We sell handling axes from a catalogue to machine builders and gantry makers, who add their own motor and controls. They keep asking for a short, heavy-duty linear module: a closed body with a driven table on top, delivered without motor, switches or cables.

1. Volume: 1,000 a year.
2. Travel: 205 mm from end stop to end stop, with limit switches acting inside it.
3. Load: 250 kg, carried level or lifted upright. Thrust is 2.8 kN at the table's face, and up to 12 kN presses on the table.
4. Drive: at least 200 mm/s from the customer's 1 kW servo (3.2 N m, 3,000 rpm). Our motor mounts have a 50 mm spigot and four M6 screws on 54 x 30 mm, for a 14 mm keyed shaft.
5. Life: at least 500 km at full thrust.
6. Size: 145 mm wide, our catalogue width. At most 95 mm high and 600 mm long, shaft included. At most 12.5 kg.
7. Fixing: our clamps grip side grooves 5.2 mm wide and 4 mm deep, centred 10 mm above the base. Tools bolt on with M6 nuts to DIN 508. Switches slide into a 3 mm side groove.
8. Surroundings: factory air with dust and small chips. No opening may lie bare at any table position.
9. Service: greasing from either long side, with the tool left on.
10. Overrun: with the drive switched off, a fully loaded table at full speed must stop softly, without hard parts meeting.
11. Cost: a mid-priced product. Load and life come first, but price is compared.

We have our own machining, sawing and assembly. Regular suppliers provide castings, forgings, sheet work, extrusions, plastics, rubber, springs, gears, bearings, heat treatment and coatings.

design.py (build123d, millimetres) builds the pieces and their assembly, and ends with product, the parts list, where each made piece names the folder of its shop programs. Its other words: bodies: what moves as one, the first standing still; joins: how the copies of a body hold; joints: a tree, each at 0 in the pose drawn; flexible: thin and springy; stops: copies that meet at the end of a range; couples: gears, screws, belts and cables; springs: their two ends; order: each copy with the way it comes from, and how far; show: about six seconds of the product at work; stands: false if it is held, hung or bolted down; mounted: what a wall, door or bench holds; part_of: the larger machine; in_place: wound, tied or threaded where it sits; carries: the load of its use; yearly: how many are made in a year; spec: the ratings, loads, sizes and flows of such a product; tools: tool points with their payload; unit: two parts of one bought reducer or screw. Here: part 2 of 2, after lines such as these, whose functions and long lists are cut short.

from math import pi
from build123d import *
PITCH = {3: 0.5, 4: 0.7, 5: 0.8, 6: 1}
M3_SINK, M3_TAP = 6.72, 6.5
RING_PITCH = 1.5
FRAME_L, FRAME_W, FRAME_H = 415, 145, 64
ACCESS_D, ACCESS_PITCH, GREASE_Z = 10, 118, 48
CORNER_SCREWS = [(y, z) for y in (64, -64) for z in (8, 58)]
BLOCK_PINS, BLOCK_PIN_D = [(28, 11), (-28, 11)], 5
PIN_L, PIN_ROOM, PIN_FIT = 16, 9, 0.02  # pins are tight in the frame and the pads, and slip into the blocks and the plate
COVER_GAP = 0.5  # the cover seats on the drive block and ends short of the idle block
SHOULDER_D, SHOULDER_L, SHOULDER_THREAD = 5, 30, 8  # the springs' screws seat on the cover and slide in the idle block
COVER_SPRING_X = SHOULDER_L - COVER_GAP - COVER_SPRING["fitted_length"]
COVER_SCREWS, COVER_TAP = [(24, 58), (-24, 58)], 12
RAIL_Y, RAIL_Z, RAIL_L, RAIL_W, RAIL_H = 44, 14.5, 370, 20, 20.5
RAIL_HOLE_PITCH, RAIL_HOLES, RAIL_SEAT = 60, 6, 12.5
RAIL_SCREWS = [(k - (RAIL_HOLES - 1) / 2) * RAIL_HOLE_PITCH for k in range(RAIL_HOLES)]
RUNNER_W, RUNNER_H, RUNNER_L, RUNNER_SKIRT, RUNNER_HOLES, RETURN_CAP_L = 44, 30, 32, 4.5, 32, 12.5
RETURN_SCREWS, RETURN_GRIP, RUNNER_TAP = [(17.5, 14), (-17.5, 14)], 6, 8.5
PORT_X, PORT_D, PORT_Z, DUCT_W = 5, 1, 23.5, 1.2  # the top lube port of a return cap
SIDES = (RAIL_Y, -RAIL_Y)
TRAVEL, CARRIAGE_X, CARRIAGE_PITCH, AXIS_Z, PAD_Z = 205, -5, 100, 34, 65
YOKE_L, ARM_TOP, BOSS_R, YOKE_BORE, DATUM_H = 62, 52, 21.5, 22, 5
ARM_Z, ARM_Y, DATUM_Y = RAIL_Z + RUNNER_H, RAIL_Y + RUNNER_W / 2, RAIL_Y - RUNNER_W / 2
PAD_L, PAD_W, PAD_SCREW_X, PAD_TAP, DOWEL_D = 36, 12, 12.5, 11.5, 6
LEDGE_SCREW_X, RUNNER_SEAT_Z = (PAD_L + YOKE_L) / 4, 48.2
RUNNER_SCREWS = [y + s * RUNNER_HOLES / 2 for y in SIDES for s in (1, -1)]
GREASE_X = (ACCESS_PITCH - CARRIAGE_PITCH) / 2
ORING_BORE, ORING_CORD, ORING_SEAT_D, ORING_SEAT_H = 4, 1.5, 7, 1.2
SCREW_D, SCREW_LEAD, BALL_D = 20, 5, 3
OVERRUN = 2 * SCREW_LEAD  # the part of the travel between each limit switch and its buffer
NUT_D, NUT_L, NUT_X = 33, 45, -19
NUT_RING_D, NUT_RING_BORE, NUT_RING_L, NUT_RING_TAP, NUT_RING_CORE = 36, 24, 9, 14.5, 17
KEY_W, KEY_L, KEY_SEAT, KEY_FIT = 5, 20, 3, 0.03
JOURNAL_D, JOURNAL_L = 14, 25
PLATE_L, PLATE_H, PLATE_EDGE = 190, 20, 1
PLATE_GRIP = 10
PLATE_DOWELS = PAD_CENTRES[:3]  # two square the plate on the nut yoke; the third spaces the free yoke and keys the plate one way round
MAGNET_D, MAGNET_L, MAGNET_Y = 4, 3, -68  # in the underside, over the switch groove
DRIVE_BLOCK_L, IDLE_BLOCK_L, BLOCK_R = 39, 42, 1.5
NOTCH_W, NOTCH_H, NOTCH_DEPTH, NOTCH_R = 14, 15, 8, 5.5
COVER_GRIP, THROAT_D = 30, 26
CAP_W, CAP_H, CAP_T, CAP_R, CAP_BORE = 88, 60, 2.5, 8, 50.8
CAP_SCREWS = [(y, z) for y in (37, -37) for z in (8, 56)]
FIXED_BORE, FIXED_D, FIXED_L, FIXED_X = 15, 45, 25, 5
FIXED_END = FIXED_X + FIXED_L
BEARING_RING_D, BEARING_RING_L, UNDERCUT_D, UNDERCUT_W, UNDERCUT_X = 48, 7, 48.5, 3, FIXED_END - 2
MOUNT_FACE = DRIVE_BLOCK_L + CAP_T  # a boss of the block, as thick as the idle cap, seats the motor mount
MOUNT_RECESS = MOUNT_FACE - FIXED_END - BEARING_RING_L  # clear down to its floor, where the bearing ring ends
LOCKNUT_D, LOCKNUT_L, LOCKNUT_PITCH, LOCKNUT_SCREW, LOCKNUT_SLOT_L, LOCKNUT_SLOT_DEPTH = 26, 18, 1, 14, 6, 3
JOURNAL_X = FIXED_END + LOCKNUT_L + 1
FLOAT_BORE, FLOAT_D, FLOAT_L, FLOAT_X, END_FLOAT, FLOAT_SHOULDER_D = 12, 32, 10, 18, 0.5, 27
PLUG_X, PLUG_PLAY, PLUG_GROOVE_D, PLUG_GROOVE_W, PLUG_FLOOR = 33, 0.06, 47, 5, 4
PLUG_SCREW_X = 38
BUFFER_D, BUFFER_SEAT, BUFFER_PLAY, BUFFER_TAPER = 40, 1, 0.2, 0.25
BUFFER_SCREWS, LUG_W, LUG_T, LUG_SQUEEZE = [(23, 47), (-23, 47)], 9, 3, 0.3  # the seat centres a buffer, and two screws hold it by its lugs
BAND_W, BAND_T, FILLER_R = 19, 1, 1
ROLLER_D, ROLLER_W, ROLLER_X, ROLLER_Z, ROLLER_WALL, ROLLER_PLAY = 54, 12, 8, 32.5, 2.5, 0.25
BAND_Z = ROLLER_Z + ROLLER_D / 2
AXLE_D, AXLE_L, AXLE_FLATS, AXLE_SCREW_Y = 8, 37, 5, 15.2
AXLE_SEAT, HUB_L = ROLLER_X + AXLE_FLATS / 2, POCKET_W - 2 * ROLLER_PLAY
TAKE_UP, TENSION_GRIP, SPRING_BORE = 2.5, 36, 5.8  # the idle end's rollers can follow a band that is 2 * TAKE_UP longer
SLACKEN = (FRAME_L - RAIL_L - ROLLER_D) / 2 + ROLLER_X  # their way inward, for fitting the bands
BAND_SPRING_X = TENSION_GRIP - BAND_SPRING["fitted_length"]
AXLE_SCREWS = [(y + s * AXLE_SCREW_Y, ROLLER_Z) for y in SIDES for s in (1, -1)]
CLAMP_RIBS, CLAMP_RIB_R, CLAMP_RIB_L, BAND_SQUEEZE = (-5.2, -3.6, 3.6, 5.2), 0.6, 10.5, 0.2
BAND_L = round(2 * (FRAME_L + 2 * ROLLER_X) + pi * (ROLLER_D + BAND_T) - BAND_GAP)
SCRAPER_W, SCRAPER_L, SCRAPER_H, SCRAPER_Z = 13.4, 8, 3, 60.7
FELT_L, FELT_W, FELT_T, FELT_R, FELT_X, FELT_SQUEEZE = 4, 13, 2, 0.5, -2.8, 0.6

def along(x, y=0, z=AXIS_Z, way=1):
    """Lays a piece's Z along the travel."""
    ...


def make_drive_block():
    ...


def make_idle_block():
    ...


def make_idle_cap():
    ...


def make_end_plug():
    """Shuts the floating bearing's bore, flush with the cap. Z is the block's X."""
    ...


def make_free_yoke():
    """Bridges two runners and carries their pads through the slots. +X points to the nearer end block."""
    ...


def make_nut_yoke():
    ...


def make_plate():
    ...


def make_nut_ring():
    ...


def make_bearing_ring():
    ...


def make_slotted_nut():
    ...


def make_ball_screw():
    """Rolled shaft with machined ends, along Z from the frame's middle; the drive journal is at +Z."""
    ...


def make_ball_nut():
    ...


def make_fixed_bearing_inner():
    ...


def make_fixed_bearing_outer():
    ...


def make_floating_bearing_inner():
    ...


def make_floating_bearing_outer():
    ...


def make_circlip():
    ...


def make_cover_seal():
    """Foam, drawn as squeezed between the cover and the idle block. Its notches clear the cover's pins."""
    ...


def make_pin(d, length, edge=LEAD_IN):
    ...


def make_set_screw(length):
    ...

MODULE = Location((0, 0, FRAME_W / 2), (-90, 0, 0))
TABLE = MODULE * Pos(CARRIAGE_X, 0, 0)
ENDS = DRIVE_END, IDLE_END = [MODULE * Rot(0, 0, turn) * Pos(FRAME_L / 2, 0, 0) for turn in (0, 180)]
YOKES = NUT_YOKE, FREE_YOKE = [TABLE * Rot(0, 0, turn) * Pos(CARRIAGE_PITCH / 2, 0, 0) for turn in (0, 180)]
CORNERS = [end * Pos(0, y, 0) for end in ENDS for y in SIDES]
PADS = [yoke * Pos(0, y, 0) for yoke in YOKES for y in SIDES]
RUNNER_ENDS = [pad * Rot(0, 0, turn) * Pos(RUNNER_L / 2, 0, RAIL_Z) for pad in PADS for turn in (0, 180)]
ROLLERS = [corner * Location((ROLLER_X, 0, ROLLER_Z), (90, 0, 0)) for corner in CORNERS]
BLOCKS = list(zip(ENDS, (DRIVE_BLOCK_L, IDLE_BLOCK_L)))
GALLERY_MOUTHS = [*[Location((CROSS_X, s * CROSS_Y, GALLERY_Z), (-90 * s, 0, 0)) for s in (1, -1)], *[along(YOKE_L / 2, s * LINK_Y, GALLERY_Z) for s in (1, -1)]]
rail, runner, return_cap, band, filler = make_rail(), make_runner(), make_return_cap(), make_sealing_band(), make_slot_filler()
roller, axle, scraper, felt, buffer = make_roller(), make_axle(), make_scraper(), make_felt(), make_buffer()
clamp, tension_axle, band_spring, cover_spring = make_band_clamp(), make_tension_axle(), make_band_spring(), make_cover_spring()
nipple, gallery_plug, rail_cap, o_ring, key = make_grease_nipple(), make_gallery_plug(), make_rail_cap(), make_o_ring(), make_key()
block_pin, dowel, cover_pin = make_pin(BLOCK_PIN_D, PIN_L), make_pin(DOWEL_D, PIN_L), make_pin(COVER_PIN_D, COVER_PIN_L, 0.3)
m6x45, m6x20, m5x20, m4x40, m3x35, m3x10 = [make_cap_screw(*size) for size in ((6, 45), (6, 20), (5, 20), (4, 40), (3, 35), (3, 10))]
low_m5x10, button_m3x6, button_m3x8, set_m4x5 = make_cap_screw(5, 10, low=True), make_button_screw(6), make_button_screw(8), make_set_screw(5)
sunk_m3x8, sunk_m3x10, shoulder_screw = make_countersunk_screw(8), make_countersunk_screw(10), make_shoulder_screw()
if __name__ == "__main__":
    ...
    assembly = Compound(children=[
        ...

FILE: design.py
        *[MODULE * Pos(x, y, RAIL_Z + RAIL_SEAT) * m5x20 for y in SIDES for x in RAIL_SCREWS],  # Rail screw
        *[MODULE * Pos(x, y, RAIL_Z + RAIL_H) * rail_cap for y in SIDES for x in RAIL_SCREWS],  # Rail cap
        DRIVE_END * make_drive_block(),  # Drive block-1
        IDLE_END * make_idle_block(),  # Idle block-1
        *[end * along(-PIN_L / 2, *spot) * block_pin for end in ENDS for spot in BLOCK_PINS],  # Block pin
        *[end * along(length - NOTCH_DEPTH, *spot) * m6x45 for end, length in BLOCKS for spot in CORNER_SCREWS],  # Block screw
        *[DRIVE_END * along(COVER_GRIP, *spot) * m4x40 for spot in COVER_SCREWS],  # Cover screw
        *[IDLE_END * along(SHOULDER_L - COVER_GAP, *spot) * shoulder_screw for spot in COVER_SCREWS],  # Shoulder screw
        *[IDLE_END * along(COVER_SPRING_X, *spot) * cover_spring for spot in COVER_SCREWS],  # Cover spring
        IDLE_END * make_cover_seal(),  # Cover seal-1
        IDLE_END * Pos(IDLE_BLOCK_L, 0, 0) * make_idle_cap(),  # Idle cap-1
        *[IDLE_END * along(IDLE_BLOCK_L + CAP_T, *spot) * sunk_m3x8 for spot in CAP_SCREWS],  # Cap screw
        *[end * along(BUFFER_SEAT, way=-1) * buffer for end in ENDS],  # Buffer
        *[end * along(LUG_SQUEEZE - LUG_T, *spot, -1) * button_m3x8 for end in ENDS for spot in BUFFER_SCREWS],  # Buffer screw
        MODULE * along(0) * make_ball_screw(),  # Ball screw-1
        DRIVE_END * along(FIXED_X) * make_fixed_bearing_inner(),  # Fixed bearing inner-1
        DRIVE_END * along(FIXED_X) * make_fixed_bearing_outer(),  # Fixed bearing outer-1
        DRIVE_END * along(FIXED_END) * make_bearing_ring(),  # Bearing ring-1
        DRIVE_END * along(FIXED_END) * make_slotted_nut(),  # Slotted nut-1
        *[DRIVE_END * Location((FIXED_END + LOCKNUT_SCREW, 0, AXIS_Z), (turn, 0, 0)) * Pos(0, 0, FIXED_BORE / 2 + 5) * set_m4x5 for turn in (0, 180)],  # Nut set screw
        DRIVE_END * Location((JOURNAL_X + JOURNAL_L / 2, JOURNAL_D / 2 - KEY_SEAT, AXIS_Z), (-90, 0, 0)) * key,  # Key-1
        IDLE_END * along(FLOAT_X) * make_floating_bearing_inner(),  # Floating bearing inner-1
        IDLE_END * along(FLOAT_X) * make_floating_bearing_outer(),  # Floating bearing outer-1
        IDLE_END * along(FLOAT_X + FLOAT_L) * make_circlip(),  # Circlip-1
        IDLE_END * along(0) * make_end_plug(),  # End plug-1
        IDLE_END * Location((PLUG_SCREW_X, 0, AXIS_Z - PLUG_GROOVE_D / 2 - 8), (180, 0, 0)) * make_set_screw(8),  # Plug set screw-1
        NUT_YOKE * make_nut_yoke(),  # Nut yoke-1
        FREE_YOKE * make_free_yoke(),  # Free yoke-1
        NUT_YOKE * along(NUT_X) * make_ball_nut(),  # Ball nut-1
        NUT_YOKE * Pos(0, 0, AXIS_Z + NUT_D / 2 - KEY_SEAT) * key,  # Key-2
        NUT_YOKE * along(NUT_X, way=-1) * make_nut_ring(),  # Nut ring-1
        *[pad * Pos(0, 0, RAIL_Z) * runner for pad in PADS],  # Runner
        *[end * return_cap for end in RUNNER_ENDS],  # Return cap
        *[end * along(RETURN_GRIP, *spot) * m3x10 for end in RUNNER_ENDS for spot in RETURN_SCREWS],  # Return cap screw
        *[yoke * Pos(0, y, RUNNER_SEAT_Z) * low_m5x10 for yoke in YOKES for y in RUNNER_SCREWS],  # Runner screw
        *[yoke * Location((GREASE_X, s * ARM_Y, GREASE_Z), (-90 * s, 0, 0)) * nipple for yoke in YOKES for s in (1, -1)],  # Grease nipple
        *[yoke * mouth * gallery_plug for yoke in YOKES for mouth in GALLERY_MOUTHS],  # Gallery plug
        *[end * Pos(PORT_X, 0, RUNNER_H - ORING_SEAT_H / 2) * o_ring for end in RUNNER_ENDS],  # O-ring
        TABLE * Pos(0, 0, PAD_Z) * make_plate(),  # Plate-1
        *[TABLE * Pos(x, y, PAD_Z - PIN_L / 2) * dowel for x, y in PLATE_DOWELS],  # Plate dowel
        *[pad * Pos(s * PAD_SCREW_X, 0, PAD_Z + PLATE_GRIP) * m6x20 for pad in PADS for s in (1, -1)],  # Plate screw
        TABLE * Pos(0, MAGNET_Y, PAD_Z) * make_pin(MAGNET_D, MAGNET_L, 0.15),  # Magnet-1
        *[place * roller for place in ROLLERS],  # Roller
        *[place * axle for place in ROLLERS[:2]],  # Axle
        *[DRIVE_END * along(AXLE_SEAT - AXLE_FLATS, *spot, -1) * m3x10 for spot in AXLE_SCREWS],  # Axle screw
        *[place * tension_axle for place in ROLLERS[2:]],  # Tension axle
        *[IDLE_END * along(BAND_SPRING_X, *spot) * band_spring for spot in AXLE_SCREWS],  # Band spring
        *[IDLE_END * along(TENSION_GRIP, *spot) * m3x35 for spot in AXLE_SCREWS],  # Tension screw
        *[pad * Pos(LEDGE_SCREW_X, 0, BAND_Z) * clamp for pad in PADS],  # Band clamp
        *[pad * Pos(LEDGE_SCREW_X, 0, FRAME_H) * sunk_m3x10 for pad in PADS],  # Clamp screw
        *[TABLE * Pos(0, y, BAND_Z) * filler for y in SIDES],  # Slot filler
        *[pad * Pos(-LEDGE_SCREW_X, 0, BAND_Z + BAND_T - BAND_SQUEEZE) * button_m3x6 for pad in PADS],  # Filler screw
        *[corner * Pos(0, 0, SCRAPER_Z) * scraper for corner in CORNERS],  # Scraper
        *[corner * Pos(FELT_X, 0, BAND_Z + BAND_T - FELT_SQUEEZE) * felt for corner in CORNERS],  # Felt
    ])


def copies(name, *numbers):
    return [f"{name}-{k}" for k in numbers]


def every(name, count):
    return copies(name, *range(1, count + 1))


def point(place, x=0, y=0, z=0):
    return [round(v, 3) for v in (place * Pos(x, y, z)).position]


def made(name, material, finish, **more):
    return {name: {"folder": name.lower().replace(" ", "_"), "material": material, "finish": finish, **more}}


def thread(male, d, pitch, start, stop):
    return {"male": male, "d": d, "pitch": pitch, "from": start, "to": stop}


def put(names, way, travel):
    return {"put": names, "from": way, "travel": travel}


TOP, BASE, DRIVE, IDLE, UPPER, LOWER = [0, 1, 0], [0, -1, 0], [1, 0, 0], [-1, 0, 0], [0, 0, 1], [0, 0, -1]
SIDE_OF = {1: LOWER, 2: UPPER, 3: UPPER, 4: LOWER}
BAND_OF = {1: 1, 2: 2, 3: 2, 4: 1}
TAKE_UP_OF = {3: "take-up 1", 4: "take-up 2"}
YOKE_OF = {1: "Nut yoke-1", 2: "Nut yoke-1", 3: "Free yoke-1", 4: "Free yoke-1"}


def runner_steps(outward, inward, *pads):
    steps = []
    for k in pads:
        steps += [{"group": f"runner {k}", "steps": [  # a runner comes with its caps screwed on
                      {"put": [f"Runner-{k}", *copies("Return cap", 2 * k - 1, 2 * k)]},
                      put(copies("Return cap screw", 4 * k - 3, 4 * k - 2), outward, 20),
                      put(copies("Return cap screw", 4 * k - 1, 4 * k), inward, 20),
                      put(copies("O-ring", 2 * k - 1, 2 * k), TOP, 5)]},
                  put([f"@runner {k}"], BASE, 40),
                  put(copies("Runner screw", 2 * k - 1, 2 * k), TOP, 30),
                  put([f"Grease nipple-{k}"], SIDE_OF[k], 10)]
    return steps


def plug_steps(outward, first, *pads):
    """Shuts the four mouths of a yoke's galleries."""
    return [*[put([f"Gallery plug-{first + n}"], SIDE_OF[k], 25) for n, k in enumerate(pads)], put(copies("Gallery plug", first + 2, first + 3), outward, 10)]


def block_steps(block, end, inward, axle):
    steps = [{"put": [block]}, put([f"Buffer-{end}"], inward, 10), put(copies("Buffer screw", 2 * end - 1, 2 * end), inward, 35)]
    for side, k in enumerate((2 * end - 1, 2 * end), 1):
        steps += [{"group": f"idler {k}", "steps": [{"put": [f"{axle}-{side}"]}, put([f"Roller-{k}"], UPPER, 40)]},
                  put([f"@idler {k}"], inward, 65),
                  {"group": f"wiper {k}", "steps": [{"put": [f"Scraper-{k}"]}, put([f"Felt-{k}"], BASE, 5)]},
                  put([f"@wiper {k}"], inward, 30)]
    return steps


BALL_SCREW = "ball screw 20 x 5 R, grade 7, machined ends, with preloaded cylindrical nut 33 x 45 with grease groove"
RUNNER = "ball runner block size 20, narrow and short, with wipers and return caps with top lube ports"
FIXED_BEARING = "double-row angular contact thrust ball bearing ZKLN1545-2RS, 15 x 45 x 25"
BLACK = "#1c1d20 anodised aluminium"
SILVER = "#b4b6c2 anodised aluminium"
STROKE = [-TRAVEL / 2 - CARRIAGE_X, TRAVEL / 2 - CARRIAGE_X]
TURNS = [360 * end / SCREW_LEAD for end in STROKE]
WORKING_TURNS = [360 * end / SCREW_LEAD for end in (STROKE[0] + OVERRUN, STROKE[1] - OVERRUN)]
THRUST, TABLE_LOAD = 2800, 12000  # N, a fifth of the screw's and of the guides' dynamic ratings

product = {
    "name": "Compact linear module 145 with ball screw, two carriages and plate",
    "yearly": 1000,
    "pieces": {
        **made("Frame", "aluminium 6063-T6", SILVER),
        **made("Cover", "aluminium 6063-T6", SILVER),
        **made("Plate", "aluminium 6063-T6", BLACK),
        **made("Drive block", "aluminium 6061-T6", BLACK,
               threads=[thread(False, BEARING_RING_D, RING_PITCH, [MOUNT_FACE - MOUNT_RECESS, 0, AXIS_Z], [UNDERCUT_X + UNDERCUT_W, 0, AXIS_Z])]),
        **made("Idle block", "aluminium 6061-T6", BLACK),
        **made("Idle cap", "aluminium 5052-H32", BLACK),
        **made("End plug", "aluminium 6061-T6", SILVER),
        **made("Nut yoke", "aluminium 6061-T6", "aluminium",
               threads=[thread(False, NUT_RING_D, RING_PITCH, [-YOKE_L / 2, 0, AXIS_Z], [NUT_RING_TAP - YOKE_L / 2, 0, AXIS_Z])]),
        **made("Free yoke", "aluminium 6061-T6", "aluminium"),
        **made("Nut ring", "free-cutting steel 11SMnPb30", "blackened steel", threads=[thread(True, NUT_RING_D, RING_PITCH, [0, 0, 0], [0, 0, NUT_RING_L])]),
        **made("Bearing ring", "free-cutting steel 11SMnPb30", "blackened steel", threads=[thread(True, BEARING_RING_D, RING_PITCH, [0, 0, 0], [0, 0, BEARING_RING_L])]),
        **made("Slotted nut", "free-cutting steel 11SMnPb30", "blackened steel", threads=[thread(False, FIXED_BORE, LOCKNUT_PITCH, [0, 0, 0], [0, 0, LOCKNUT_L])]),
        **made("Axle", "stainless steel 303", "stainless steel"),
        **made("Tension axle", "stainless steel 303", "stainless steel"),
        **made("Roller", "acetal (POM)", "white plastic"),
        **made("Band clamp", "aluminium A380", "aluminium"),
        **made("Band spring", "spring steel", "steel"),
        **made("Cover spring", "spring steel", "steel"),
        **made("Scraper", "PA6", "black plastic"),
        **made("Slot filler", "rubber NBR", "black rubber"),
        **made("Felt", "felt", "grey felt"),
        **made("Buffer", "TPU", "black rubber"),
        "Rail": {"bought": "profiled ball guide rail size 20 x 370", "material": "hardened steel", "finish": "steel", "grams": 900},
        "Rail cap": {"bought": "plastic mounting-hole cap C5 for a size 20 guide rail, 9.5 x 2.4", "material": "acetal (POM)", "finish": "black plastic", "grams": 0.15},
        "Runner": {"bought": RUNNER, "material": "hardened steel", "finish": "steel", "grams": 190,
                   "threads": [thread(False, 5, PITCH[5], [0, s * RUNNER_HOLES / 2, RUNNER_H], [0, s * RUNNER_HOLES / 2, RUNNER_H - RUNNER_TAP]) for s in (1, -1)]
                   + [thread(False, 3, PITCH[3], [s * RUNNER_L / 2, *spot], [s * (RUNNER_L / 2 - M3_TAP), *spot]) for s in (1, -1) for spot in RETURN_SCREWS]},
        "Return cap": {"bought": RUNNER, "material": "acetal (POM)", "finish": "dark grey plastic", "grams": 15},
        "Ball screw": {"bought": BALL_SCREW, "material": "hardened steel", "finish": "steel", "grams": 1020,
                       "threads": [thread(True, FIXED_BORE, LOCKNUT_PITCH, [0, 0, FRAME_L / 2 + JOURNAL_X], [0, 0, FRAME_L / 2 + FIXED_END - 2])]},
        "Ball nut": {"bought": BALL_SCREW, "material": "hardened steel", "finish": "steel", "grams": 180},
        "Fixed bearing inner": {"bought": FIXED_BEARING, "material": "bearing steel 100Cr6", "finish": "steel", "grams": 70},
        "Fixed bearing outer": {"bought": FIXED_BEARING, "material": "bearing steel 100Cr6", "finish": "steel", "grams": 140},
        "Floating bearing inner": {"bought": "BEARING 6201"},
        "Floating bearing outer": {"bought": "BEARING 6201"},
        "Circlip": {"bought": "circlip DIN 471 12 x 1", "material": "spring steel", "finish": "blackened steel", "grams": 0.5, "flexible": True},
        "Key": {"bought": "parallel key DIN 6885 A 5 x 5 x 20", "material": "steel C45", "finish": "steel", "grams": 3.7},
        "Sealing band": {"bought": f"flat polyurethane belt 19 x 1 with steel cords, cut {BAND_L} long and punched", "material": "TPU", "finish": "black rubber", "grams": 25, "flexible": True},
        "Grease nipple": {"bought": "funnel grease nipple DIN 3405, ribbed drive-in shank 4", "material": "steel", "finish": "zinc steel", "grams": 0.4},
        "Gallery plug": {"bought": "ribbed drive-in sealing plug 5.5 x 4 for an H7 seat", "material": "steel", "finish": "zinc steel", "grams": 0.7},
        "Access plug": {"bought": "flat-headed polyurethane plug for a 10 mm hole, head 13 x 1.3, shank 2.5 long", "material": "TPU", "finish": "black rubber", "grams": 0.45},
        "Cover seal": {"bought": "self-adhesive soft NBR foam strip 2.5 x 1, cut 74 long and notched", "material": "rubber NBR", "finish": "black rubber", "grams": 0.05},
        "O-ring": {"bought": "ORING 4x1.5", "material": "rubber NBR"},
        "Magnet": {"bought": "MAGNET 4x3"},
        "Block pin": {"bought": "ISO2338 5x16"},
        "Cover pin": {"bought": "ISO2338 3x10"},
        "Plate dowel": {"bought": "ISO2338 6x16"},
        "Block screw": {"bought": "ISO4762 M6x45", "finish": "blackened steel"},
        "Plate screw": {"bought": "ISO4762 M6x20", "finish": "blackened steel"},
        "Rail screw": {"bought": "ISO4762 M5x20", "finish": "blackened steel"},
        "Cover screw": {"bought": "ISO4762 M4x40", "finish": "blackened steel"},
        "Shoulder screw": {"bought": "shoulder screw ISO 7379, 5 x 30 with M4 thread", "material": "steel", "finish": "blackened steel", "grams": 7,
                           "threads": [thread(True, 4, PITCH[4], [0, 0, -SHOULDER_L], [0, 0, -SHOULDER_L - SHOULDER_THREAD])]},
        "Tension screw": {"bought": "ISO4762 M3x35", "finish": "zinc steel"},
        "Axle screw": {"bought": "ISO4762 M3x10", "finish": "blackened steel"},
        "Return cap screw": {"bought": "ISO4762 M3x10", "finish": "blackened steel"},
        "Runner screw": {"bought": "low-head socket screw DIN 7984 M5x10", "material": "steel", "finish": "blackened steel", "grams": 2.8,
                         "threads": [thread(True, 5, PITCH[5], [0, 0, 0], [0, 0, -10])]},
        "Cap screw": {"bought": "ISO10642 M3x8", "finish": "blackened steel"},
        "Clamp screw": {"bought": "ISO10642 M3x10"},
        "Filler screw": {"bought": "ISO7380 M3x6"},
        "Buffer screw": {"bought": "ISO7380 M3x8"},
        "Nut set screw": {"bought": "ISO4026 M4x5"},  # brass-tipped, to spare the thread
        "Plug set screw": {"bought": "ISO4026 M4x8"},
    },
    "bodies": {
        "frame": ["Frame-1"],
        "carriage": ["Plate-1", "Nut yoke-1", "Free yoke-1", "Ball nut-1", "Key-2", "Nut ring-1", "Magnet-1", *every("Plate dowel", 3), *every("Return cap screw", 16),
                     *every("Slot filler", 2),
                     *[copy for name in ("Runner", "Grease nipple", "Band clamp", "Clamp screw", "Filler screw") for copy in every(name, 4)],
                     *[copy for name in ("Return cap", "O-ring", "Runner screw", "Plate screw", "Gallery plug") for copy in every(name, 8)]],
        "spindle": ["Ball screw-1", "Fixed bearing inner-1", "Floating bearing inner-1", "Slotted nut-1", "Circlip-1", "Key-1", *every("Nut set screw", 2)],
        **{f"take-up {k}": [f"Tension axle-{k}", *copies("Tension screw", 2 * k - 1, 2 * k)] for k in (1, 2)},
        **{f"roller {k}": [f"Roller-{k}"] for k in BAND_OF},
    },
    "joins": [
        ["Magnet-1", "Plate-1", "glue"], ["Key-2", "Nut yoke-1", "glue"],  # retaining compound
        ["Nut ring-1", "Nut yoke-1", "glue"], ["Bearing ring-1", "Drive block-1", "glue"],  # locks their threads
        ["Key-1", "Ball screw-1", "press"], ["Key-2", "Ball nut-1", "press"],
        ["Floating bearing inner-1", "Ball screw-1", "press"],
        *[[pin, "Frame-1", "press"] for pin in every("Block pin", 4)],
        *[[plug, "Frame-1", "press"] for plug in every("Access plug", 4)],
        ["Cover seal-1", "Idle block-1", "glue"],
        *[[pin, "Cover-1", "press"] for pin in every("Cover pin", 4)],
        *[[f"Plate dowel-{k}", YOKE_OF[k], "press"] for k in (1, 2, 3)],
        *[[f"Grease nipple-{k}", yoke, "press"] for k, yoke in YOKE_OF.items()],
        *[[plug, YOKE_OF[1 + n // 2], "press"] for n, plug in enumerate(every("Gallery plug", 8))],
        *[[cap, f"Rail-{1 + n // RAIL_HOLES}", "press"] for n, cap in enumerate(every("Rail cap", 2 * RAIL_HOLES))],
        *[[f"Felt-{k}", f"Scraper-{k}", "glue"] for k in BAND_OF],
    ],
    "joints": [
        {"name": "travel", "type": "slide", "on": "frame", "moves": "carriage", "at": point(TABLE, z=AXIS_Z), "axis": DRIVE, "range": STROKE},
        {"name": "screw", "type": "hinge", "on": "frame", "moves": "spindle", "at": point(DRIVE_END, FIXED_X + FIXED_L / 2, 0, AXIS_Z), "axis": IDLE, "range": TURNS},
        *[{"name": name, "type": "slide", "on": "frame", "moves": name, "at": point(ROLLERS[k - 1]), "axis": DRIVE, "range": [0, SLACKEN]} for k, name in TAKE_UP_OF.items()],
        *[{"name": f"roller {k}", "type": "hinge", "on": TAKE_UP_OF.get(k, "frame"), "moves": f"roller {k}", "at": point(place), "axis": LOWER} for k, place in enumerate(ROLLERS, 1)],
    ],
    "couples": [  # each band is no closed belt but an open loop, closed by the carriage
        {"follows": "travel", "drive": "screw", "ratio": SCREW_LEAD / 360, "between": ["Ball nut-1", "Ball screw-1"], "unit": True},
        *[{"follows": f"roller {k}", "drive": "travel", "ratio": round(360 / (pi * ROLLER_D), 3),
           "between": [f"Roller-{k}", f"Band clamp-{k}"], "belt": f"Sealing band-{k}"} for k in (1, 2)],
        *[{"follows": f"roller {k}", "drive": f"roller {BAND_OF[k]}", "between": copies("Roller", k, BAND_OF[k]), "belt": f"Sealing band-{BAND_OF[k]}"} for k in (3, 4)],
    ],
    "stops": [{"joint": "travel", "at": STROKE[0], "between": ["Free yoke-1", "Buffer-2"]},
              {"joint": "travel", "at": STROKE[1], "between": ["Nut yoke-1", "Buffer-1"]},
              *[{"joint": name, "at": at, "between": [f"Roller-{k}", f"{stop}-{BAND_OF[k]}"]}
                for k, name in TAKE_UP_OF.items() for at, stop in ((0, "Sealing band"), (SLACKEN, "Rail"))]],
    "springs": [{"copy": f"Band spring-{k}", "from": ["frame", point(IDLE_END, BAND_SPRING_X, *spot)],
                 "to": [f"take-up {(k + 1) // 2}", point(IDLE_END, TENSION_GRIP, *spot)]} for k, spot in enumerate(AXLE_SCREWS, 1)],
    # A bare axis: motor, brake, encoder, limit switches, their cables and the stop circuit belong to the host machine.
    "tools": [{"on": "Plate-1", "at": point(TABLE, z=PAD_Z + PLATE_H), "payload_kg": 250}],
    "order": [  # all screws go in with thread locker
        {"put": ["Frame-1"]},
        put(every("Rail", 2), DRIVE, FRAME_L),
        put(every("Rail screw", 12), TOP, 60),  # a setting gauge holds the second rail parallel to the first
        put(every("Rail cap", 12), TOP, 35),
        {"group": "driven carriage", "steps": [
            {"group": "nut yoke", "steps": [{"put": ["Nut yoke-1"]}, *plug_steps(DRIVE, 1, 1, 2)]},
            {"put": ["Ball screw-1", "Ball nut-1"]}, put(["@nut yoke"], DRIVE, 280), put(["Key-2"], TOP, 20), put(["Nut ring-1"], IDLE, 280),
            *runner_steps(DRIVE, IDLE, 1, 2)]},
        put(["@driven carriage"], DRIVE, 460),
        {"group": "free carriage", "steps": [{"put": ["Free yoke-1"]}, *plug_steps(IDLE, 5, 3, 4), *runner_steps(IDLE, DRIVE, 3, 4)]},
        put(["@free carriage"], IDLE, 240),
        put(["Slot filler-1"], UPPER, 20),
        put(["Slot filler-2"], LOWER, 20),
        put(every("Filler screw", 4), TOP, 15),
        put(copies("Block pin", 1, 2), DRIVE, 20),
        put(copies("Block pin", 3, 4), IDLE, 20),
        {"group": "drive end", "steps": [*block_steps("Drive block-1", 1, IDLE, "Axle"), put(every("Axle screw", 4), IDLE, 45)]},
        put(["@drive end"], DRIVE, 100),
        put(copies("Block screw", 1, 2, 3, 4), DRIVE, 60),
        put(["Fixed bearing inner-1", "Fixed bearing outer-1"], DRIVE, 75),
        put(["Bearing ring-1"], DRIVE, 50),
        put(["Slotted nut-1"], DRIVE, 50),
        put(["Nut set screw-1"], TOP, 30),
        put(["Nut set screw-2"], BASE, 30),
        {"group": "cover", "steps": [{"put": ["Cover-1"]}, put(copies("Cover pin", 1, 2), DRIVE, 10), put(copies("Cover pin", 3, 4), IDLE, 10)]},
        put(["@cover"], IDLE, FRAME_L + 40),
        put(every("Cover screw", 2), DRIVE, 60),
        {"group": "idle end", "steps": [*block_steps("Idle block-1", 2, DRIVE, "Tension axle"), put(["Cover seal-1"], DRIVE, 10), put(every("Band spring", 4), IDLE, 30),
                                        put(every("Tension screw", 4), IDLE, 50)]},  # only started, so that the bands go on slack
        put(["@idle end"], IDLE, 60),
        put(copies("Block screw", 5, 6, 7, 8) + every("Cover spring", 2), IDLE, 60),
        put(every("Shoulder screw", 2), IDLE, 60),
        put(["Floating bearing inner-1", "Floating bearing outer-1"], IDLE, 30),
        put(["Circlip-1"], IDLE, 20),
        put(["End plug-1"], IDLE, 20),
        put(["Plug set screw-1"], BASE, 15),
        # Each band comes cut and punched. It is pushed through its channel, and an end is led round each roller as that block is offered up
        {"put": every("Sealing band", 2), "in_place": "threaded"},
        put(every("Band clamp", 4), TOP, 10),
        put(every("Clamp screw", 4) + every("Plate dowel", 3), TOP, 20),
        {"group": "table", "steps": [{"put": ["Plate-1"]}, put(["Magnet-1"], BASE, 10)]},
        put(["@table"], TOP, 15),
        put(every("Plate screw", 8), TOP, 35),  # with the yokes now tied, the tension screws are run in until their heads lie 3 below the face
        put(["Idle cap-1"], IDLE, 10),
        put(every("Cap screw", 4), IDLE, 15),
        put(copies("Access plug", 1, 2), LOWER, 10),
        put(copies("Access plug", 3, 4), UPPER, 10),
        put(["Key-1"], LOWER, 10),
    ],
    "show": [{"move": {"screw": WORKING_TURNS[1]}, "seconds": 1.5}, {"move": {"screw": WORKING_TURNS[0]}, "seconds": 2.5},
             {"move": {"screw": TURNS[0] / 2}, "seconds": 1}, {"move": {"screw": 0}, "seconds": 1}],
    "carries": [{"on": ["Plate-1"], "newtons": TABLE_LOAD, "way": BASE}],
    "stands": False,
    "mounted": ["Frame-1"],
    "part_of": "handling gantry",
    "spec": {"grams": 11000,
             "size": [None, PAD_Z + PLATE_H, FRAME_W],
             "work": [{"drive": "screw", "by": "motor", "out": "travel", "travel": TRAVEL, "newtons": THRUST, "rated": 3200}],  # N mm of the host's 1 kW servo
             "loads": [{"on": "Plate-1", "newtons": THRUST, "way": DRIVE, "at": point(TABLE, z=PAD_Z + PLATE_H)}]},
}
